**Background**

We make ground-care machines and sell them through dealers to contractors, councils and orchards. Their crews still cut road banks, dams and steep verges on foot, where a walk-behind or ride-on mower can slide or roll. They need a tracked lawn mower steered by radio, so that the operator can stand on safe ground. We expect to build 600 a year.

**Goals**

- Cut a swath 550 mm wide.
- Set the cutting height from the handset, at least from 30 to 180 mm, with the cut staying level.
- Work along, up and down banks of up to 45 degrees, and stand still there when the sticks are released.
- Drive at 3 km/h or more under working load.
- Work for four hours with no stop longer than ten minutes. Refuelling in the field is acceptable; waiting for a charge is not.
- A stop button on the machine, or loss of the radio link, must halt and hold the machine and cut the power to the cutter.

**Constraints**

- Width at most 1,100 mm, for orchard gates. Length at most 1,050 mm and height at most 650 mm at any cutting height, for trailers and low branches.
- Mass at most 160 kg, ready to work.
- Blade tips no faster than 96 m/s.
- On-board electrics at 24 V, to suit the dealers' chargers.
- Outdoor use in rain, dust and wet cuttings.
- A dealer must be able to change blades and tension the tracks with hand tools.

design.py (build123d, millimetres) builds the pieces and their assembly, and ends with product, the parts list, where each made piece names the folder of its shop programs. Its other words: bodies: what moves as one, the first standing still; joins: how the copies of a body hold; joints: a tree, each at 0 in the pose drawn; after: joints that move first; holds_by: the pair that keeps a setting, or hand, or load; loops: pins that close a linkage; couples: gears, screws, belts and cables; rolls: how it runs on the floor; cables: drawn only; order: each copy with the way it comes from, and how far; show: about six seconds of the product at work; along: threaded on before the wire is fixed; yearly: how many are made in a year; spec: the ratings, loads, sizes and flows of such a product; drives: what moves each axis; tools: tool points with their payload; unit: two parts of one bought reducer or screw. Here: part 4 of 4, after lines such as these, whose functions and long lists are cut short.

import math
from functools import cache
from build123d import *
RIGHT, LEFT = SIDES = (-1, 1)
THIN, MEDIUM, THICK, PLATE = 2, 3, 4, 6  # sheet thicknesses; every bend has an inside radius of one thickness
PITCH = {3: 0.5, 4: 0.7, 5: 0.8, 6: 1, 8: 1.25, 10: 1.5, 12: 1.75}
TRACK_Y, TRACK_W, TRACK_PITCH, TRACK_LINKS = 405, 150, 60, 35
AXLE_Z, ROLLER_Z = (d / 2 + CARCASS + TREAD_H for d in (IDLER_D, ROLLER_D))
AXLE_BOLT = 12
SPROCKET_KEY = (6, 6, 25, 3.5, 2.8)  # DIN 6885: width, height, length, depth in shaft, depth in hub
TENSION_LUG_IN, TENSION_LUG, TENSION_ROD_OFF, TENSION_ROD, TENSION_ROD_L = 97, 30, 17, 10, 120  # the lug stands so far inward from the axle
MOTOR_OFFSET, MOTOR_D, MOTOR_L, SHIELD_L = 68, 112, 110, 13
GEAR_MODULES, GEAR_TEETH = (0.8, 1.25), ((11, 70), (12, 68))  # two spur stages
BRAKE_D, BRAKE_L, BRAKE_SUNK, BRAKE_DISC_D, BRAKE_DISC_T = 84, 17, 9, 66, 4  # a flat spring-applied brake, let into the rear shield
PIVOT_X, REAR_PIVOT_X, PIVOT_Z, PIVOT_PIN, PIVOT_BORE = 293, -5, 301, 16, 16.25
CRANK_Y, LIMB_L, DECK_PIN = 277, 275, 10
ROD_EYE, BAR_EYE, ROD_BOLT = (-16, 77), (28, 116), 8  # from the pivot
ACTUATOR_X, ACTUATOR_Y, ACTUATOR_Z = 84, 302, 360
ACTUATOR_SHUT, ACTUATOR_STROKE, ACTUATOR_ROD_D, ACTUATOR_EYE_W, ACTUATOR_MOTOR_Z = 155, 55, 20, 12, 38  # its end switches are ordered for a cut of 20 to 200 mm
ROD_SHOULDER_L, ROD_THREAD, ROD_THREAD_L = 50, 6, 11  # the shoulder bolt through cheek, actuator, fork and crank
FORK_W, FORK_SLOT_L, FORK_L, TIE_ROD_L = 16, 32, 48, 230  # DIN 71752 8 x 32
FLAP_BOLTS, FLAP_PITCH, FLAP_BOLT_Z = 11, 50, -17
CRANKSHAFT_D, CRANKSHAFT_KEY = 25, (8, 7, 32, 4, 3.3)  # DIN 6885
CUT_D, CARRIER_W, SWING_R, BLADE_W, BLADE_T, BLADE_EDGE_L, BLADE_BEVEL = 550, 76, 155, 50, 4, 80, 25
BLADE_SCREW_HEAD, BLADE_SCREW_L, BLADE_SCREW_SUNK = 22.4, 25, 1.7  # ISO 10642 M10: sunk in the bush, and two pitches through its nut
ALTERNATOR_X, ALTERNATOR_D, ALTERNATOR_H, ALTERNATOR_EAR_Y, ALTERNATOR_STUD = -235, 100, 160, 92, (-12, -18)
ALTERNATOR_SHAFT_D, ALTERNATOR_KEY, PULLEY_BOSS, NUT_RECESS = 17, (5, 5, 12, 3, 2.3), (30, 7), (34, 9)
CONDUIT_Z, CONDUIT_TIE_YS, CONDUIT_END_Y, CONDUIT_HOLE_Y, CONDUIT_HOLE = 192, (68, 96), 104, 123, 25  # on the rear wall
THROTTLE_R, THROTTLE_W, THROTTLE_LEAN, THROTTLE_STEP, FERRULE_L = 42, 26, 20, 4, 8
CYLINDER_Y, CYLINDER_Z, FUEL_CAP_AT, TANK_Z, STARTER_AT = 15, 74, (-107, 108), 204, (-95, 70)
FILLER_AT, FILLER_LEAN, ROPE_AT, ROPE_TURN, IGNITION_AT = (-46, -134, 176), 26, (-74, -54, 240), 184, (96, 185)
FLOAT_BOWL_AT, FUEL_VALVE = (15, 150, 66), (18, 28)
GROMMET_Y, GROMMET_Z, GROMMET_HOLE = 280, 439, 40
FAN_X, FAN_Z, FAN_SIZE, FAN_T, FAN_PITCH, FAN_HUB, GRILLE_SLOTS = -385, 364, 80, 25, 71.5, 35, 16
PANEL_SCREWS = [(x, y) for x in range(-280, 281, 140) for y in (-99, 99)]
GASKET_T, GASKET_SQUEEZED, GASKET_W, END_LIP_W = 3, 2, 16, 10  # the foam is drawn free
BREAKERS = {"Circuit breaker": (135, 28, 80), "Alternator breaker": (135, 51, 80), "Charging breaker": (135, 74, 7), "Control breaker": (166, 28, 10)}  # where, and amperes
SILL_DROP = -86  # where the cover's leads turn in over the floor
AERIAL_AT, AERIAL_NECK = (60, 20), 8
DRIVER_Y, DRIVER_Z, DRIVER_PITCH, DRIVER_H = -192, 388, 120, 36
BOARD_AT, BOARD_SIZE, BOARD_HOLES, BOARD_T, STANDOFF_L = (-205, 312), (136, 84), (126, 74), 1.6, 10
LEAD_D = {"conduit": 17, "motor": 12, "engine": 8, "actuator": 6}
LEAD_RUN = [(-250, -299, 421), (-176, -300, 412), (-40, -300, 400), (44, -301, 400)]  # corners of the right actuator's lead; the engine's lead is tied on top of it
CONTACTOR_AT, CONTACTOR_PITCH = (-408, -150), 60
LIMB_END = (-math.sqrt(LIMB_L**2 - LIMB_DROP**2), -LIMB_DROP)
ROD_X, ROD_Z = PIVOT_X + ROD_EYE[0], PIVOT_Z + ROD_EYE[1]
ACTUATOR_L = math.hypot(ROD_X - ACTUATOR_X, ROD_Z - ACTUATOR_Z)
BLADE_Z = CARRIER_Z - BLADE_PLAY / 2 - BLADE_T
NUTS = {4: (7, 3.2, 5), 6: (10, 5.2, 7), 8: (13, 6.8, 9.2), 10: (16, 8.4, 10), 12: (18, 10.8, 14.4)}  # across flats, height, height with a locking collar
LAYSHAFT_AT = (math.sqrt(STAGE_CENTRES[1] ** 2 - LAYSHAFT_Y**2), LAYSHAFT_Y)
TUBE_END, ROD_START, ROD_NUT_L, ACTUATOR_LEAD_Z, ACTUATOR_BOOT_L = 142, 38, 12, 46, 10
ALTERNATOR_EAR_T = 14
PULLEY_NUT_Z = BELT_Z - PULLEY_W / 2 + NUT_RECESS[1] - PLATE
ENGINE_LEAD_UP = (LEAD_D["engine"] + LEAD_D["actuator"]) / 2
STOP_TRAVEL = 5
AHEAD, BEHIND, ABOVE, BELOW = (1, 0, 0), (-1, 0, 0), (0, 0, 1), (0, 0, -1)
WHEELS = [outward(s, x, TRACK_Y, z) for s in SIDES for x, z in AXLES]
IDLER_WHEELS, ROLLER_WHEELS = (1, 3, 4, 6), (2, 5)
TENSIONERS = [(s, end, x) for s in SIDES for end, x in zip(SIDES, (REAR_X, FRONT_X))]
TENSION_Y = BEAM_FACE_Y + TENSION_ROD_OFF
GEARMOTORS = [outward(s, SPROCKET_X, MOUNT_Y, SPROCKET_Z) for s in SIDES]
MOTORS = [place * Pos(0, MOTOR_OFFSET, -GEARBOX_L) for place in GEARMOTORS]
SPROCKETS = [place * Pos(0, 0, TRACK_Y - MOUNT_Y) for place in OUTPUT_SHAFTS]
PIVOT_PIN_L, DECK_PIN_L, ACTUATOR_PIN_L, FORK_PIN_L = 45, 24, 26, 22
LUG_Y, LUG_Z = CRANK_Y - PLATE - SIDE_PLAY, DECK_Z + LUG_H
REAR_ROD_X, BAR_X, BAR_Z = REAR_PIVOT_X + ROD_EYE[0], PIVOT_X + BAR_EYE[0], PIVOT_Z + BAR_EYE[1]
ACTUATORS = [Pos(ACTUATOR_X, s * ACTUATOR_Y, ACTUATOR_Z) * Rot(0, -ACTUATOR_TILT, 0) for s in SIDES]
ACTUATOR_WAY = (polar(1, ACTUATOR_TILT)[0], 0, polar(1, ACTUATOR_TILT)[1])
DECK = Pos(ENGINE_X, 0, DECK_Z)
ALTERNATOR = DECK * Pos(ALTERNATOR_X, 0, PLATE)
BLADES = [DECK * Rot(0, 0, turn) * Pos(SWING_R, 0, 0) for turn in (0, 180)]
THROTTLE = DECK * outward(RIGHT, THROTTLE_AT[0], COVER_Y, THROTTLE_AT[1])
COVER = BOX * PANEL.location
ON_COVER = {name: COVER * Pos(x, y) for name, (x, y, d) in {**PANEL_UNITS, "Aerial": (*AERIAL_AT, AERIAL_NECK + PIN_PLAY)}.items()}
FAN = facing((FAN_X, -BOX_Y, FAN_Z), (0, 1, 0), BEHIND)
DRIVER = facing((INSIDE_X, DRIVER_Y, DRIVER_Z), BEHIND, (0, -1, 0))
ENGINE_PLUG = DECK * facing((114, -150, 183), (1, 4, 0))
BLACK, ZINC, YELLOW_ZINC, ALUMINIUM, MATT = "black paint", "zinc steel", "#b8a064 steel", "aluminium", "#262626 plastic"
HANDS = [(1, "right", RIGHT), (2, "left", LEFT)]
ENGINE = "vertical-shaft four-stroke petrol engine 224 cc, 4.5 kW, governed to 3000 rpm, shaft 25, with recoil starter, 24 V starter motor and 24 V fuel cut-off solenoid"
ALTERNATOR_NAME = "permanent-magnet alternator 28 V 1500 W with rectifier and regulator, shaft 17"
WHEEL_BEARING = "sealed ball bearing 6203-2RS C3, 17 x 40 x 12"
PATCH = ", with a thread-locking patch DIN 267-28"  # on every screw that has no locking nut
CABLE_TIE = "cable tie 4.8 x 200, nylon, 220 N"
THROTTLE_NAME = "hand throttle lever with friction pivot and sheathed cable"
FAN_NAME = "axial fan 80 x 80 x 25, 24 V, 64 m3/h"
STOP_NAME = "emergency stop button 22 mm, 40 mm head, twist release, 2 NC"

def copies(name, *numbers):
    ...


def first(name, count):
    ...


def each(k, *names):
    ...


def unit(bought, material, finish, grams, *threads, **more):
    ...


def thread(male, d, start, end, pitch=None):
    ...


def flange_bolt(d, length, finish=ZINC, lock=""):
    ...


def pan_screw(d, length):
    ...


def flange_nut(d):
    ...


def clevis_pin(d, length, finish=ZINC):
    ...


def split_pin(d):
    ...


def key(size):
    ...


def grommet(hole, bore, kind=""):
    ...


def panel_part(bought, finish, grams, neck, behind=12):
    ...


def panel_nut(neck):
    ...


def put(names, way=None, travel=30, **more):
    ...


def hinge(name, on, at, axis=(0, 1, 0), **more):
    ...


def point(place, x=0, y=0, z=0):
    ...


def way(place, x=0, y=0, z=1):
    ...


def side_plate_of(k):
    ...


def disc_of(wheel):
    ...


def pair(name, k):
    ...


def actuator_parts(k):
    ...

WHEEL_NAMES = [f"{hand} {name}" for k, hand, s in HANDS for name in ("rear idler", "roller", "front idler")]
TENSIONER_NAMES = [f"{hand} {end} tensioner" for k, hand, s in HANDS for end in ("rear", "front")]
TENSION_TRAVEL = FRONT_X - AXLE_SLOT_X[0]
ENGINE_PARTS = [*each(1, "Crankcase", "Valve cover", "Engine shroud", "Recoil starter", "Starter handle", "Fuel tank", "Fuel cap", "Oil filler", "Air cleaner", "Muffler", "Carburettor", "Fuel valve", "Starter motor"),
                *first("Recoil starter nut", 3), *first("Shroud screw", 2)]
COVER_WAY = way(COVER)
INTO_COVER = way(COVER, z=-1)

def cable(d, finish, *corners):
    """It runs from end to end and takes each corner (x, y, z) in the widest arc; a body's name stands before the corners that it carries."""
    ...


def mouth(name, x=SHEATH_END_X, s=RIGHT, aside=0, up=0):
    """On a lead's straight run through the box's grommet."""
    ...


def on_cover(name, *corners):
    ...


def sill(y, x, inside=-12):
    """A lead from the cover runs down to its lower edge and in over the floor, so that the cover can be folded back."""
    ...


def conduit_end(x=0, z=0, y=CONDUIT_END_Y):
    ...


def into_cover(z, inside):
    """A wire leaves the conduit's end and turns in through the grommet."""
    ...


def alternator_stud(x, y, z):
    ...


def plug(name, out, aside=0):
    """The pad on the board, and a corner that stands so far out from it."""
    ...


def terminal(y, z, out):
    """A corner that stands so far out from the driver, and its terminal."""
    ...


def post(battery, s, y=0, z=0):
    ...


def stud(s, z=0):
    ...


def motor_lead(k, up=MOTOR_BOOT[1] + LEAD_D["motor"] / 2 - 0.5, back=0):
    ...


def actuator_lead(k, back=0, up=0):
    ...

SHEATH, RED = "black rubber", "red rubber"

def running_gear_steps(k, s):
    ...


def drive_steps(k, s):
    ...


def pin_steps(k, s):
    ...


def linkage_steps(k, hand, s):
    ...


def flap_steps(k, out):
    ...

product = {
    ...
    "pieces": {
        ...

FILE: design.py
        "Muffler": unit(ENGINE, "steel", "#262626 paint", 850),
        "Carburettor": unit(ENGINE, "aluminium", ALUMINIUM, 380),
        "Fuel valve": unit(ENGINE, "steel", YELLOW_ZINC, 45),
        "Starter motor": unit(ENGINE, "steel", BLACK, 1050),
        "Alternator housing": unit(ALTERNATOR_NAME, "aluminium", "#58595b paint", 2700),
        "Alternator rotor": unit(ALTERNATOR_NAME, "steel", "steel", 2300, thread(True, 12, PULLEY_NUT_Z + 1, PULLEY_NUT_Z - 13.5)),
        "Throttle housing": unit(THROTTLE_NAME, "pa6", "black plastic", 90),
        "Throttle ferrule": unit(THROTTLE_NAME, "steel", ZINC, 2),
        "Throttle lever": unit(THROTTLE_NAME, "pa6", "black plastic", 35),

        "Battery": unit("sealed lead-acid battery 12 V 20 Ah, 181 x 77 x 167", "abs", "black plastic", 6000),
        "Motor driver": unit("two-channel brushed motor driver 24 V, 30 A steady and 60 A peak a channel, pulse inputs", "aluminium", "black paint", 420, *[thread(False, 5, (s * DRIVER_PITCH / 2, 0, 0), (s * DRIVER_PITCH / 2, 0, 8)) for s in SIDES]),
        "Contactor": unit("DC contactor 100 A, coil 24 V 0.3 A", "pa6", "black plastic", 230, *[thread(False, 5, (0, s * CONTACTOR_PITCH / 2, 0), (0, s * CONTACTOR_PITCH / 2, 8)) for s in SIDES]),
        "Fan frame": unit(FAN_NAME, "pbt", "black plastic", 44),
        "Fan rotor": unit(FAN_NAME, "pbt", "black plastic", 30),
        "Stop button body": panel_part(STOP_NAME, "black plastic", 14, 22),
        "Stop button head": unit(STOP_NAME, "pa6", "red plastic", 14),
        "Stop button contacts": unit(STOP_NAME, "pa6", "grey plastic", 28),
        "Main switch": panel_part("two-pole battery main switch 22 mm, 48 V 100 A", "black plastic", 70, 22),
        "Voltmeter": panel_part("round panel voltmeter 28 mm, 6 to 30 V", "black plastic", 22, 28),
        **{name: panel_part(f"push-button circuit breaker 32 V {amperes} A, with sealing boot", "black plastic", 20, 12) for name, (x, y, amperes) in BREAKERS.items()},
        "Charging socket": panel_part("two-pole charging socket 16 mm with shrouded female contacts, 36 V 10 A", "black plastic", 12, 16),
        "Socket cap": unit("rubber dust cap for a 16 mm socket", "rubber", "black rubber", 2),
        "Box gasket": unit(f"self-adhesive closed-cell EPDM foam tape, {GASKET_T} thick", "foam", "#303030 rubber", 10),
        "Aerial": unit("2.4 GHz stub aerial", "pa6", "black plastic", 8, thread(True, AERIAL_NECK, -8, -0.5, 0.75)),
        "Receiver": unit("2.4 GHz radio receiver 5 V, six channels, with failsafe", "abs", "black plastic", 15, thread(False, AERIAL_NECK, -THIN, -THIN - 8, 0.75)),
        "Switch nut": panel_nut(22), "Voltmeter nut": panel_nut(28), "Breaker nut": panel_nut(12), "Socket nut": panel_nut(16),
        **dict.fromkeys(["Right box tie", "Left box tie", "Conduit tie", "Lead tie"], unit(CABLE_TIE, "pa66", "black plastic", 1, flexible=True)),
        **dict.fromkeys(["Right box grommet", "Left box grommet"], grommet(GROMMET_HOLE, 32, ", blind,")), "Cover grommet": grommet(CONDUIT_HOLE, 19),

        "Wheel bearing outer ring": unit(WHEEL_BEARING, "steel", "steel", 45), "Wheel bearing inner ring": unit(WHEEL_BEARING, "steel", "steel", 20),
        "Circlip": unit("bore circlip DIN 472 40 x 1.75, groove 42.5 x 1.85", "spring steel", "blackened steel", 5, flexible=True),
        "Idler bolt": flange_bolt(AXLE_BOLT, 90, YELLOW_ZINC), "Roller bolt": flange_bolt(AXLE_BOLT, 90, YELLOW_ZINC), "Cutter bolt": flange_bolt(10, 30, lock=PATCH),
        **dict.fromkeys(["Gearbox bolt", "Engine bolt", "Carrier bolt"], flange_bolt(8, 20, lock=PATCH)), **dict.fromkeys(["Lid bolt", "Shield bolt"], flange_bolt(6, 12, lock=PATCH)),
        "Bracket bolt": flange_bolt(8, 20), "Box bolt": flange_bolt(8, 16), "Alternator bolt": flange_bolt(8, 30), "Flap bolt": flange_bolt(6, 16), "Cover bolt": flange_bolt(6, 12), "Throttle bolt": flange_bolt(6, 35, "blackened steel"),
        "Sprocket bolt": unit(f"hexagon bolt M10 x 20, class 8.8, zinc plated, ISO 4017{PATCH}", "steel", ZINC, 22, thread(True, 10, 0, -20)),
        **dict.fromkeys(["Driver screw", "Contactor screw"], pan_screw(5, 10)), "Box cover screw": pan_screw(5, 12), "Board screw": pan_screw(3, 8),
        "Blade nut": unit("all-metal prevailing-torque nut M10, class 8, zinc plated, ISO 7042", "steel", ZINC, 11, thread(False, 10, 0, NUTS[10][2])),
        "Pulley nut": flange_nut(12), **dict.fromkeys(["Bracket nut", "Alternator nut", "Box nut"], flange_nut(8)),
        **dict.fromkeys(["Flap nut", "Cover nut", "Throttle nut", "Battery nut"], flange_nut(6)),
        "Sprocket key": key(SPROCKET_KEY), "Crankshaft key": key(CRANKSHAFT_KEY), "Alternator key": key(ALTERNATOR_KEY),
        "Pivot pin": clevis_pin(PIVOT_PIN, PIVOT_PIN_L, YELLOW_ZINC), "Deck pin": clevis_pin(DECK_PIN, DECK_PIN_L), "Fork pin": clevis_pin(ROD_BOLT, FORK_PIN_L), "Actuator pin": clevis_pin(ROD_BOLT, ACTUATOR_PIN_L),
        "Pivot split pin": split_pin(PIVOT_PIN), "Deck split pin": split_pin(DECK_PIN), "Fork split pin": split_pin(ROD_BOLT), "Actuator split pin": split_pin(ROD_BOLT),
        "Fork end": unit("fork end DIN 71752 G 8 x 32, M8, yellow zinc", "steel", YELLOW_ZINC, 54, thread(False, ROD_BOLT, (FORK_SLOT_L, 0, 0), (FORK_L, 0, 0))),
        "Pivot washer": unit("support washer DIN 988 SS 17 x 24 x 1.5, zinc plated", "steel", ZINC, 2.7),
        "Sprocket washer": unit("large washer ISO7093 M10, 10.5 x 30 x 2.5", "steel", "blackened steel", 12),
        "Axle washer": unit("large washer ISO7093 M12, 13 x 37 x 3", "steel", ZINC, 22),
        **{name: {"bought": size, "finish": ZINC} for name, size in {
            "Tension rod": f"ROD M{TENSION_ROD}x{TENSION_ROD_L}", "Tie rod": f"ROD M{ROD_BOLT}x{TIE_ROD_L}", "Tension nut": "ISO4032 M10", "Tension lock nut": "ISO4032 M10", "Fork lock nut": "ISO4032 M8", "Fan nut": "ISO10511 M4",
            "Axle nut": "ISO7040 M12", "Rod nut": "ISO7040 M6", "Blade bolt": f"ISO10642 M10x{BLADE_SCREW_L}", "Rod washer": "ISO7089 M6", "Deck pin washer": "ISO7089 M10",
            "Lid clinch nut": "CLINCH M6", "Shield nut": "CLINCH M6", "Box clinch nut": "CLINCH M5", "Fan screw": "ISO7045 M4x35"}.items()},
        "Standoff": {"bought": f"STANDOFF M3x{STANDOFF_L}", "finish": BLACK}, "Battery stud": {"bought": "STUD M6x16", "finish": BLACK},  # coated with the box, their threads masked
        "Rod bolt": unit("hexagon-head shoulder bolt 8 x 50, thread M6, class 10.9, black zinc", "steel", "blackened steel", 28, thread(True, ROD_THREAD, -ROD_SHOULDER_L, -ROD_SHOULDER_L - ROD_THREAD_L)),
    },
    "bodies": {
        "frame": ["Rear member-1"],
        "lift": ["Crossbar-1", *[name for k in (1, 2) for name in each(k, "Front crank", "Crank cheek", "Cheek web", "Crossbar sleeve", "Rod bolt", "Rod spacer", "Rod washer", "Rod nut")]],
        "deck": [*ENGINE_PARTS, *each(1, "Deck", "Alternator bracket", "Alternator housing", "V-belt", "Belt shield", "Rear cover wall", "Right cover wall", "Left cover wall", "Cover lid", "Cover grommet", "Throttle housing", "Throttle ferrule", "Engine plug"),
                 *[copy for name in ("Flap", "Flap strip", "Alternator bolt", "Alternator nut", "Throttle bolt", "Throttle nut", "Conduit tie") for copy in first(name, 2)], *first("Engine bolt", 3),
                 *[copy for name in ("Deck lug", "Deck pin", "Deck pin washer", "Deck split pin", "Bracket bolt", "Bracket nut", "Shield bolt", "Shield nut", "Lid clinch nut", "Cover bolt", "Cover nut", "Lid bolt") for copy in first(name, 4)],
                 *first("Flap bolt", 2 * FLAP_BOLTS), *first("Flap nut", 2 * FLAP_BOLTS)],
        "cutter": [*each(1, "Crankshaft", "Crankshaft key", "Blade hub", "Blade carrier", "Cutter bolt"), *[copy for name in ("Carrier bolt", "Blade bush", "Blade bolt", "Blade nut") for copy in first(name, 2)]],
        **{f"swing blade {k}": [f"Swing blade-{k}"] for k in (1, 2)},
        "alternator": each(1, "Alternator rotor", "Alternator key", "Alternator pulley", "Pulley nut"),
        "throttle": ["Throttle lever-1"], "fan": ["Fan rotor-1"], "stop button": ["Stop button head-1"],
        **{f"{hand} {name}": parts for k, hand, s in HANDS for name, parts in {
            "sprocket": each(k, "Output shaft", "Sprocket key", "Sprocket", "Sprocket washer", "Sprocket bolt"), "layshaft": [f"Layshaft-{k}"], "armature": each(k, "Armature", "Brake disc"),
            "rear crank": [f"Rear crank-{k}"], "tie rod": [*each(k, "Tie rod", "Fork pin", "Fork split pin"), *pair("Fork end", k), *pair("Fork lock nut", k)],
            "actuator": actuator_parts(k), "actuator rod": [f"Actuator rod-{k}"]}.items()},
        **{name: [f"Wheel hub-{n}", disc_of(n), *pair("Wheel bearing outer ring", n), *pair("Circlip", n)] for n, name in enumerate(WHEEL_NAMES, 1)},
        **{name: [*each(n, "Tension tab", "Tension rod", "Tension lock nut", "Idler bolt"), *each(wheel, "Axle sleeve", "Axle washer", "Axle nut"), *pair("Wheel bearing inner ring", wheel), *pair("Axle collar", wheel)]
           for n, (name, wheel) in enumerate(zip(TENSIONER_NAMES, IDLER_WHEELS), 1)},
        **{f"{name} nut": [f"Tension nut-{n}"] for n, name in enumerate(TENSIONER_NAMES, 1)},
    },
    "joins": [
        *[[side_plate_of(k), other, "weld"] for k in (1, 2) for other in ("Rear member-1", "Front member-1", *each(k, "Track beam", "Motor bracket", "Front gusset", "Rear gusset", "Corner gusset", "Inner actuator tab", "Outer actuator tab"), *pair("Pivot boss", k))],
        *[["Rear member-1", gusset, "weld"] for gusset in first("Corner gusset", 2)],
        *[[f"Track beam-{k}", other, "weld"] for k in (1, 2) for other in (*pair("Tension lug", k), f"Rear gusset-{k}")],
        *[[f"Wheel hub-{n}", disc_of(n), "weld"] for n in range(1, 7)],
        *[[f"Wheel hub-{n}", ring, "press"] for n in range(1, 7) for ring in pair("Wheel bearing outer ring", n)],
        *[[f"Tension tab-{n}", f"Tension rod-{n}", "weld"] for n in range(1, 5)],
        *[["Crossbar-1", other, "weld"] for k in (1, 2) for other in each(k, "Front crank", "Crank cheek")],
        *[[plate, other, "weld"] for k in (1, 2) for plate in each(k, "Front crank", "Crank cheek") for other in each(k, "Cheek web", "Crossbar sleeve")],
        *[["Deck-1", lug, "weld"] for lug in first("Deck lug", 4)],
        *[["Deck-1", nut, "press"] for nut in first("Shield nut", 4)],
        *[["Rear cover wall-1", wall, "weld"] for wall in each(1, "Right cover wall", "Left cover wall")],
        *[[wall, nut, "press"] for wall, nut in zip(each(1, "Rear cover wall", "Rear cover wall", "Right cover wall", "Left cover wall"), first("Lid clinch nut", 4))],
        *[["Box body-1", end, "weld"] for end in first("Box end", 2)],
        *[[f"Box end-{k}", part, "weld"] for k in (1, 2) for part in each(k, "End lip", "Tie plate")],
        *[["Box body-1", part, "press"] for part in (*first("Box clinch nut", len(PANEL_SCREWS)), *first("Standoff", 4), *first("Battery stud", 4))],
        ["Box body-1", "Battery pad-1", "glue"], ["Box cover-1", "Box gasket-1", "glue"], ["Charging socket-1", "Socket cap-1", "press"],
        *[["Box body-1", ring, "snap"] for ring in each(1, "Right box grommet", "Left box grommet")], ["Rear cover wall-1", "Cover grommet-1", "snap"],
    ],
    "joints": [
        *[joint for k, hand, s in HANDS for joint in (
            hinge(f"{hand} sprocket", "frame", point(SPROCKETS[k - 1])), hinge(f"{hand} layshaft", "frame", point(GEARMOTORS[k - 1], *LAYSHAFT_AT, -24)), hinge(f"{hand} armature", "frame", point(MOTORS[k - 1], z=-MOTOR_L / 2)),
            hinge(f"{hand} actuator", "frame", point(ACTUATORS[k - 1])),
            {"name": f"{hand} actuator rod", "type": "slide", "on": f"{hand} actuator", "moves": f"{hand} actuator rod", "at": point(ACTUATORS[k - 1], TUBE_END), "axis": ACTUATOR_WAY,
             "range": [round(ACTUATOR_SHUT + end - ACTUATOR_L, 1) for end in (0, ACTUATOR_STROKE)]},
            hinge(f"{hand} rear crank", "frame", (REAR_PIVOT_X, s * CRANK_Y, PIVOT_Z)))],
        hinge("lift", "frame", (PIVOT_X, 0, PIVOT_Z)),
        hinge("deck", "lift", (PIVOT_X + LIMB_END[0], 0, LUG_Z)),
        *[hinge(f"{hand} tie rod", "lift", (ROD_X, s * CRANK_Y, ROD_Z)) for k, hand, s in HANDS],
        hinge("cutter", "deck", point(DECK), BELOW),
        *[hinge(f"swing blade {k}", "cutter", point(place, z=BLADE_Z + BLADE_T / 2), BELOW) for k, place in enumerate(BLADES, 1)],
        hinge("alternator", "deck", point(ALTERNATOR), BELOW),
        hinge("throttle", "deck", point(THROTTLE, z=THROTTLE_W / 2), range=[-5, 45], holds_by=["Throttle housing-1", "Throttle lever-1"]),
        hinge("fan", "frame", point(FAN, z=FAN_T / 2)),
        {"name": "stop button", "type": "slide", "on": "frame", "moves": "stop button", "at": point(ON_COVER["Stop"], z=11), "axis": INTO_COVER, "range": [0, STOP_TRAVEL], "holds_by": each(1, "Stop button body", "Stop button head")},
        # The axle nut is eased before a tensioner is set, and its slot leaves 28 mm more for a track that has stretched
        *[joint for n, (name, (s, end, x)) in enumerate(zip(TENSIONER_NAMES, TENSIONERS), 1) for joint in (
            {"name": name, "type": "slide", "on": "frame", "moves": name, "at": [x, s * TRACK_Y, AXLE_Z], "axis": [-end, 0, 0], "range": [0, TENSION_TRAVEL],
             "after": {f"{name} nut": 360 * TENSION_TRAVEL / PITCH[TENSION_ROD]}, "holds_by": [f"Tension tab-{n}", f"Track beam-{(n + 1) // 2}"]},
            {"name": f"{name} nut", "type": "screw", "on": name, "moves": f"{name} nut", "at": [x - end * (TENSION_LUG_IN - PLATE), s * TENSION_Y, AXLE_Z], "axis": [end, 0, 0], "pitch": PITCH[TENSION_ROD],
             "range": [0, 360 * TENSION_TRAVEL / PITCH[TENSION_ROD]]})],
        *[hinge(name, TENSIONER_NAMES[IDLER_WHEELS.index(n)] if n in IDLER_WHEELS else "frame", point(WHEELS[n - 1])) for n, name in enumerate(WHEEL_NAMES, 1)],
    ],
    "loops": [loop for k, hand, s in HANDS for loop in (
        {"between": [f"{hand} actuator rod", "lift"], "at": [ROD_X, s * ACTUATOR_Y, ROD_Z], "axis": [0, 1, 0]},
        {"between": [f"{hand} tie rod", f"{hand} rear crank"], "at": [REAR_ROD_X, s * CRANK_Y, ROD_Z], "axis": [0, 1, 0]},
        {"between": [f"{hand} rear crank", "deck"], "at": [REAR_PIVOT_X + LIMB_END[0], s * CRANK_Y, LUG_Z], "axis": [0, 1, 0]})],
    "couples": [
        *[couple for k, hand, s in HANDS for couple in (
            {"follows": f"{hand} layshaft", "drive": f"{hand} sprocket", "ratio": -GEAR_TEETH[1][1] / GEAR_TEETH[1][0], "between": each(k, "Layshaft", "Output shaft"), "unit": True},
            {"follows": f"{hand} armature", "drive": f"{hand} layshaft", "ratio": -GEAR_TEETH[0][1] / GEAR_TEETH[0][0], "between": each(k, "Armature", "Layshaft"), "unit": True},
            *[{"follows": WHEEL_NAMES[n - 1], "drive": f"{hand} sprocket", "between": [disc_of(n), f"Sprocket-{k}"], "belt": f"Track-{k}"} for n in (3 * k - 2, 3 * k)])],
        {"follows": "alternator", "drive": "cutter", "between": ["Alternator pulley-1", "Blade hub-1"], "belt": "V-belt-1"},
    ],
    "drives": [
        # 44 N m a side climbs 30 degrees without a break, and 45 degrees asks 58. The speed is that at rated load; on level grass, at 28 V, it is 5 km/h.
        # Each brake holds 108 N m at its sprocket, twice what 45 degrees asks.
        *[{"joint": f"{hand} sprocket", "by": each(k, "Motor can", "Armature"), "rated": 44, "peak": 86, "speed": 540, "brake": True} for k, hand, s in HANDS],
        *[{"joint": f"{hand} actuator rod", "by": each(k, "Actuator housing", "Actuator rod"), "rated": 1500, "peak": 1500, "speed": 6, "brake": True} for k, hand, s in HANDS],
        {"joint": "cutter", "by": ["Crankcase-1", "Crankshaft-1"], "rated": 12, "peak": 14, "speed": 18000},
    ],
    "tools": [{"on": "Blade carrier-1", "at": point(DECK, z=BLADE_Z), "payload_kg": 0}],
    "rolls": {"along": AHEAD, "wheels": [[f"{hand} rear idler", disc_of(3 * k - 2)] for k, hand, s in HANDS], "driven_by": "right rear idler"},
    # Rails. 24 V: two batteries in series, on 10 mm2 to three breakers side by side. The alternator, 28 V and 54 A, has its own 80 A breaker there, so it stays on the batteries whatever is switched off.
    #   Drive rail: through the 80 A breaker, the main switch's first pole and the 100 A contactor to the driver, 30 A steady and 60 A peak a channel. The driver's minus terminal is the common return.
    #   Control rail: from behind the 80 A breaker, through the 10 A breaker and the main switch's second pole to the board. 5 V, 0.5 A: the board's converter, for its controller and the receiver.
    #   Charging socket: its own 7 A breaker.
    # Track motors, 26 A rated and 50 A peak: the driver's two channels, on two cores of 4 mm2. The driver takes its two pulse trains from the board. They have no encoders.
    # Brakes, 0.6 A each: two more cores in each motor's lead. They are fed from the contactor's coil circuit and switched by the board, which frees them only while a stick is out of neutral.
    # Actuators, 2.5 A each: the board's up and down relays, in parallel, on two cores; their own end switches stop them.
    # Starter, 50 A: fed from the alternator's stud, and earthed with it to the batteries' minus. Its solenoid: the board's crank relay.
    # Ignition and fuel valve, 0.3 A: the run relay, by the engine lead. At rest it grounds the ignition and lets the valve shut, so a broken lead or a pulled plug stops the engine too.
    # Stop button: one contact lies in the circuit of contactor and brakes; the other feeds the coils of all five relays and the fuel valve, and is read by the controller.
    #   The controller latches a stop, as it does a lost radio link, until the transmitter arms it again with the sticks in neutral: twisting the button out starts nothing.
    # Fan, 0.1 A, and voltmeter: plugs on the board. Only plugs that do the same job fit each other's sockets.
    # The conduit is tied fast at both ends, and the engine lead in the box and along the actuator's lead. Both hang with the slack that the lowest cut takes up.
    "cables": [
        # outside
        cable(LEAD_D["conduit"], SHEATH, mouth("conduit"), mouth("conduit", -281), (-254, -207, 445), (-323, -147, 394), (-311, -10, 361), "deck", conduit_end(y=37), conduit_end()),
        cable(LEAD_D["motor"], SHEATH, mouth("motor"), mouth("motor", -305), (-264, -256, 417), (-226, -220, 432), motor_lead(1)),
        cable(LEAD_D["motor"], SHEATH, mouth("motor", s=LEFT), mouth("motor", -290, LEFT), (-235, 228, 432), motor_lead(2)),
        *[cable(3, SHEATH, motor_lead(k, 2, 4), motor_lead(k, 2, 13), motor_lead(k, (BRAKE_D - MOTOR_D) / 2, 13)) for k in (1, 2)],
        cable(LEAD_D["engine"], SHEATH, mouth("engine"), mouth("engine", -300), *[(x, y, z + ENGINE_LEAD_UP) for x, y, z in LEAD_RUN], (24, -179, 340), "deck", (55, -155, 340), point(ENGINE_PLUG, z=-34), point(ENGINE_PLUG)),
        cable(3, SHEATH, "deck", point(ENGINE_PLUG, z=12), point(ENGINE_PLUG, z=22), *[point(DECK, IGNITION_AT[0], y, IGNITION_AT[1]) for y in (-122, -104)]),
        cable(3, SHEATH, "deck", *[point(DECK, FLOAT_BOWL_AT[0], y, z) for y, z in ((116, 112), (116, FLOAT_BOWL_AT[2] - 20), (FLOAT_BOWL_AT[1] - FUEL_VALVE[0] / 2, FLOAT_BOWL_AT[2] - 20))]),
        cable(LEAD_D["actuator"], SHEATH, mouth("actuator"), mouth("actuator", -300), *LEAD_RUN, "right actuator", actuator_lead(1)),
        cable(LEAD_D["actuator"], SHEATH, mouth("actuator", s=LEFT), mouth("actuator", -295, LEFT), (-193, 299, 415), (-100, 297, 398), (-10, 297, 410), "left actuator", actuator_lead(2, 30, 8), actuator_lead(2)),
        cable(5, SHEATH, "deck", *[point(THROTTLE, THROTTLE_R + x, -12, THROTTLE_W / 2) for x in (FERRULE_L, 20)], (-62, -162, 402), (-1, -160, 318), point(DECK, -20, -105, 84)),
        # in the alternator's cover: plus, earth, solenoid, then the starter's feed and earth
        cable(6, RED, "deck", *into_cover(-3.2, 60), alternator_stud(0, 60, 12), alternator_stud(0, 4, 10)),
        cable(6, SHEATH, "deck", *into_cover(3.2, 105), *[point(ALTERNATOR, 20, y, ALTERNATOR_H + z) for y, z in ((0, 34), (0, 0))]),
        cable(2, RED, "deck", *into_cover(6.8, 40), *[point(DECK, x, y, z) for x, y, z in ((-190, 125, 205), (-165, 100, 64), (STARTER_AT[0] - 41, STARTER_AT[1] + 21, 64))]),
        cable(6, RED, "deck", alternator_stud(3, 3, 7), alternator_stud(35, 118, 5), point(DECK, -180, STARTER_AT[1] + 14, 77), point(DECK, STARTER_AT[0] - 43, STARTER_AT[1] + 14, 77)),
        cable(6, SHEATH, "deck", *[point(ALTERNATOR, x, ALTERNATOR_EAR_Y, ALTERNATOR_EAR_T + 4) for x in (7.5, 60)], point(DECK, STARTER_AT[0] - 28, STARTER_AT[1], 30)),
        # in the box, power
        cable(6, RED, post(0, LEFT, 6, -3), post(1, RIGHT, -6, -3)),
        cable(6, RED, post(0, RIGHT, -6, -2), post(0, RIGHT, -27, 2), *reversed(sill(-112, -400)), *on_cover("Circuit breaker", (-25, 0, -12), (-6, 0, -12))),
        *[cable(6, RED, *on_cover(low, (0, 6, -14)), *on_cover(high, (0, -6, -14))) for low, high in (("Circuit breaker", "Alternator breaker"), ("Alternator breaker", "Charging breaker"))],
        cable(6, RED, *on_cover("Circuit breaker", (6, 0, -26)), *on_cover("Control breaker", (-6, 0, -26))),
        cable(3, RED, *on_cover("Control breaker", (0, -6, -26)), *on_cover("Switch", (31, 0, -28), (11, 0, -28))),
        cable(6, RED, *on_cover("Circuit breaker", (0, -6, -26)), *on_cover("Switch", (0, 11, -26))),
        cable(6, RED, *on_cover("Switch", (11, 0, -14), (64, 0, -14)), *sill(-199, -404, -11), (-404, -199, 332), stud(RIGHT, 20), stud(RIGHT)),
        cable(6, RED, stud(LEFT), (CONTACTOR_AT[0], -143, DRIVER_Z - 25), point(DRIVER, -46, -25, DRIVER_H)),
        cable(6, SHEATH, post(1, LEFT), post(1, LEFT, z=38), (-401, -178, 446), *terminal(-14, -25, 31)),
        cable(6, RED, mouth("conduit", aside=-3), mouth("conduit", -402, aside=-3), (-402, -262, 312), point(COVER, 186, SILL_DROP, -20), *on_cover("Alternator breaker", (48, 0, -20), (6, 0, -20))),
        cable(6, SHEATH, mouth("conduit", aside=3), mouth("conduit", -411, aside=3), (-411, 286, 445.5), (-404, 286, 405), post(1, LEFT, 6, -3)),
        cable(8, SHEATH, mouth("motor"), mouth("motor", -394), *terminal(35, 25, 24)),
        cable(8, SHEATH, mouth("motor", s=LEFT), mouth("motor", -388, LEFT), (-388, -90, 431), *terminal(-43, 25, 28)),
        cable(3, RED, *on_cover("Socket", (0, 8, -10), (0, 60, -10)), *on_cover("Charging breaker", (48, -50, -10), (48, 0, -10), (6, 0, -10))),
        cable(3, SHEATH, *on_cover("Socket", (0, 0, -14), (0, 0, -26)), *sill(-215, -394, -26), *terminal(-7, -25, 20)),
        # in the box, from the board's plugs
        cable(3, RED, *plug("Supply", 32), (-376, -122, 279), *reversed(sill(-122, -400)), *on_cover("Switch", (-13, -30, -28), (0, -11, -28))),
        cable(3, SHEATH, *plug("Supply", 22, 4), (-364, -163, 325), (-381, -171, 335), *terminal(-21, -25, 11)),
        cable(3, SHEATH, *plug("Contactor", 34), (CONTACTOR_AT[0] + 17.3, CONTACTOR_AT[1] - 10, 275)),
        cable(3, SHEATH, *plug("Meter", 30), *reversed(sill(-256, -410)), *on_cover("Meter", (0, -14, -20))),
        cable(3, SHEATH, *plug("Fan", 22), (-368, -280, 279), *[point(FAN, 0, -y, 13) for y in (68, FAN_SIZE / 2)]),
        cable(3, SHEATH, *plug("Receiver", 33), (-375, -121, 320), (-375, -121, 290), *[point(COVER, x, -64, z) for x, z in ((121, -32), (80, -24))], *on_cover("Aerial", (20, -12, -10))),
        cable(3, SHEATH, *plug("Driver", 26), (-384, -205, 341), *terminal(13, -25, 14)),
        cable(4, SHEATH, *plug("Stop", 40), (-382, -228, 305), *reversed(sill(-234, -400)), point(COVER, 228, -5, -40), *on_cover("Stop", (5, -19, -42))),
        cable(4, SHEATH, *plug("Left actuator", 35), (-377, -200, 385), (-377, -200, 461), (-377, 287, 461), mouth("actuator", -377, LEFT), mouth("actuator", s=LEFT)),
        cable(4, SHEATH, *plug("Right actuator", 35), (-377, -234, 378), (-374, -270, 402), mouth("actuator", -374), mouth("actuator")),
        cable(4, SHEATH, *plug("Engine", 45), (-388, -262, 385), mouth("engine", -392), mouth("engine")),
        cable(3, SHEATH, *plug("Brakes", 26), (-370, -276, 300), (-370, -274, 426), mouth("motor", up=-4)),
        cable(3, SHEATH, *plug("Brakes", 40, 8), (-384, -270, 300), (-384, -266, 464), (-384, 276, 464), mouth("motor", -384, LEFT, up=4), mouth("motor", s=LEFT, up=4)),
        cable(2, RED, *plug("Engine", 24, 4), (-366, -262, 370), (-366, -262, 451), mouth("conduit", -366, up=5.5), mouth("conduit", up=5.5)),
    ],
    # Frame, lift, deck, wheels and box are welded, bored and coated before anything is bolted to them; here their pieces stand among the other steps
    "order": [
        put("Rear member-1"), put("Right side plate-1", AHEAD, 10), put("Left side plate-1", AHEAD, 10), put("Front member-1", AHEAD, 40),
        *[step for k, hand, s in HANDS for step in running_gear_steps(k, s)],
        *[step for k, hand, s in HANDS for step in drive_steps(k, s)],
        {"group": "lift", "steps": [put("Crossbar-1"), *[put(part, (0, s, 0), 55) for k, hand, s in HANDS for part in each(k, "Front crank", "Crossbar sleeve", "Cheek web", "Crank cheek")]]}, put("@lift", ABOVE, 200),
        *[step for k, hand, s in HANDS for step in pin_steps(k, s)],
        {"group": "alternator cover", "steps": [put("Rear cover wall-1"), put("Right cover wall-1", (0, RIGHT, 0)), put("Left cover wall-1", (0, LEFT, 0)), put(first("Lid clinch nut", 4), BELOW, 10), put("Cover grommet-1", BEHIND, 10),
                                                put(each(1, "Throttle housing", "Throttle ferrule", "Throttle lever"), (0, RIGHT, 0), 10), put(first("Throttle bolt", 2), (0, RIGHT, 0), 40), put(first("Throttle nut", 2), (0, LEFT, 0), 12)]},
        {"group": "cutter bar", "steps": [put("Blade carrier-1"), put(first("Swing blade", 2), BELOW, 10), put(first("Blade bush", 2), BELOW, 10), put(first("Blade bolt", 2), BELOW, 35), put(first("Blade nut", 2), ABOVE, 20)]},
        {"group": "deck", "steps": [
            put("Deck-1"), put(first("Deck lug", 4), ABOVE, 10), put(first("Shield nut", 4), ABOVE, 10), *flap_steps(1, AHEAD), *flap_steps(2, BEHIND),
            put("Alternator bracket-1", ABOVE, 10), put(first("Bracket bolt", 4), ABOVE, 25), put(first("Bracket nut", 4), BELOW, 15),
            put(each(1, "Alternator housing", "Alternator rotor"), ABOVE, 45), put(first("Alternator bolt", 2), ABOVE, 170), put(first("Alternator nut", 2), BELOW, 20),
            put("Alternator key-1", AHEAD, 6), put("Alternator pulley-1", BELOW, 40), put("Pulley nut-1", BELOW, 20),
            put("@alternator cover", ABOVE, 230), put(first("Cover bolt", 4), ABOVE, 20), put(first("Cover nut", 4), BELOW, 15),
            put([*ENGINE_PARTS, "Crankshaft-1"], ABOVE, 290), put(first("Engine bolt", 3), BELOW, 25), put("Crankshaft key-1", AHEAD, 8), put("Blade hub-1", BELOW, 65), put("V-belt-1", in_place="wound"),
            put("Belt shield-1", BELOW, 70), put(first("Shield bolt", 4), BELOW, 20),
            put("@cutter bar", BELOW, 30), put(["Cutter bolt-1", *first("Carrier bolt", 2)], BELOW, 35), put("Cover lid-1", ABOVE, 10), put(first("Lid bolt", 4), ABOVE, 15)]},
        put("@deck", BELOW, 520),
        *[step for k, hand, s in HANDS for step in linkage_steps(k, hand, s)],
        put(first("Track", 2), in_place="wound"),  # tracks and V-belt are endless, and are worked over their wheels while slack

        {"group": "box", "steps": [  # it is fitted out on the bench, where a driver reaches the screws in its front wall
            put("Box body-1"), *[step for k, hand, s in HANDS for step in (put(each(k, "End lip", "Tie plate"), (0, s, 0), 50), put(f"Box end-{k}", (0, s, 0), 10))],
            *[put(copies("Box clinch nut", *range(k, len(PANEL_SCREWS) + 1, 2)), path=[way(COVER, z=-8), way(COVER, y=rise, z=0), way(COVER, z=30)]) for k, rise in ((1, 25), (2, -25))],
            put([*first("Standoff", 4), *first("Battery stud", 4)], AHEAD, 20), put(each(1, "Right box grommet", "Left box grommet"), AHEAD, 10),
            put(each(1, "Fan frame", "Fan rotor"), path=[[0, 12, 0], [-130, 0, 0]]), put(first("Fan screw", 4), (0, RIGHT, 0), 40), put(first("Fan nut", 4), (0, LEFT, 0), 10),
            put("Motor driver-1", BEHIND, 130), put(first("Driver screw", 2), AHEAD, 12),
            put("Control board-1", path=[[-30, 0, 0], [0, 0, 7], [-100, 0, 0]]), put(first("Board screw", 4), BEHIND, 130),
            put("Contactor-1", path=[[0, 0, 25], [-90, 0, 0]]), put(first("Contactor screw", 2), BELOW, 12)]},
        put("@box", BEHIND, 40), put(first("Box bolt", 4), BEHIND, 150), put(first("Box nut", 4), AHEAD, 16),
        put("Engine plug-1", (0, RIGHT, 0), 20), put([*each(1, "Right box tie", "Left box tie"), *first("Conduit tie", 2), *first("Lead tie", 3)], in_place="tied"),
        put("Battery pad-1", BEHIND, 130), *[put(battery, path=[[-26, 0, 0], [0, 0, 24], [-116, 0, 0]]) for battery in first("Battery", 2)],
        put(["Battery strap-1", "Battery clamp-1"], BEHIND, 130), put(first("Battery nut", 4), BEHIND, 130),
        {"group": "box cover", "steps": [
            put("Box cover-1"), put([*each(1, "Stop button body", "Stop button head")], COVER_WAY, 20), put(each(1, "Main switch", "Voltmeter", *BREAKERS, "Charging socket", "Aerial"), COVER_WAY, 40),
            put([*first("Switch nut", 2), *first("Breaker nut", len(BREAKERS)), *each(1, "Voltmeter nut", "Socket nut", "Receiver")], INTO_COVER, 40), put("Stop button contacts-1", INTO_COVER, 10),
            put("Socket cap-1", COVER_WAY, 12), put("Box gasket-1", INTO_COVER, 10)]},
        put("@box cover", COVER_WAY, 60), put(first("Box cover screw", len(PANEL_SCREWS)), COVER_WAY, 12),
    ],
    "show": [
        {"move": {"throttle": 40, "cutter": 360}, "seconds": 1},
        {"move": {"right actuator rod": -30, "left actuator rod": -30, "cutter": 1440}, "seconds": 1.5},
        {"move": {"right sprocket": 360, "left sprocket": 360, "right roller": 530, "left roller": 530, "fan": 1440, "cutter": 2880}, "seconds": 2.5, "steady": True},
        {"move": {"right actuator rod": 10, "left actuator rod": 10, "cutter": 3960, "throttle": 0}, "seconds": 1.5},
    ],
    "spec": {"grams": 143000, "volts": 24},
}
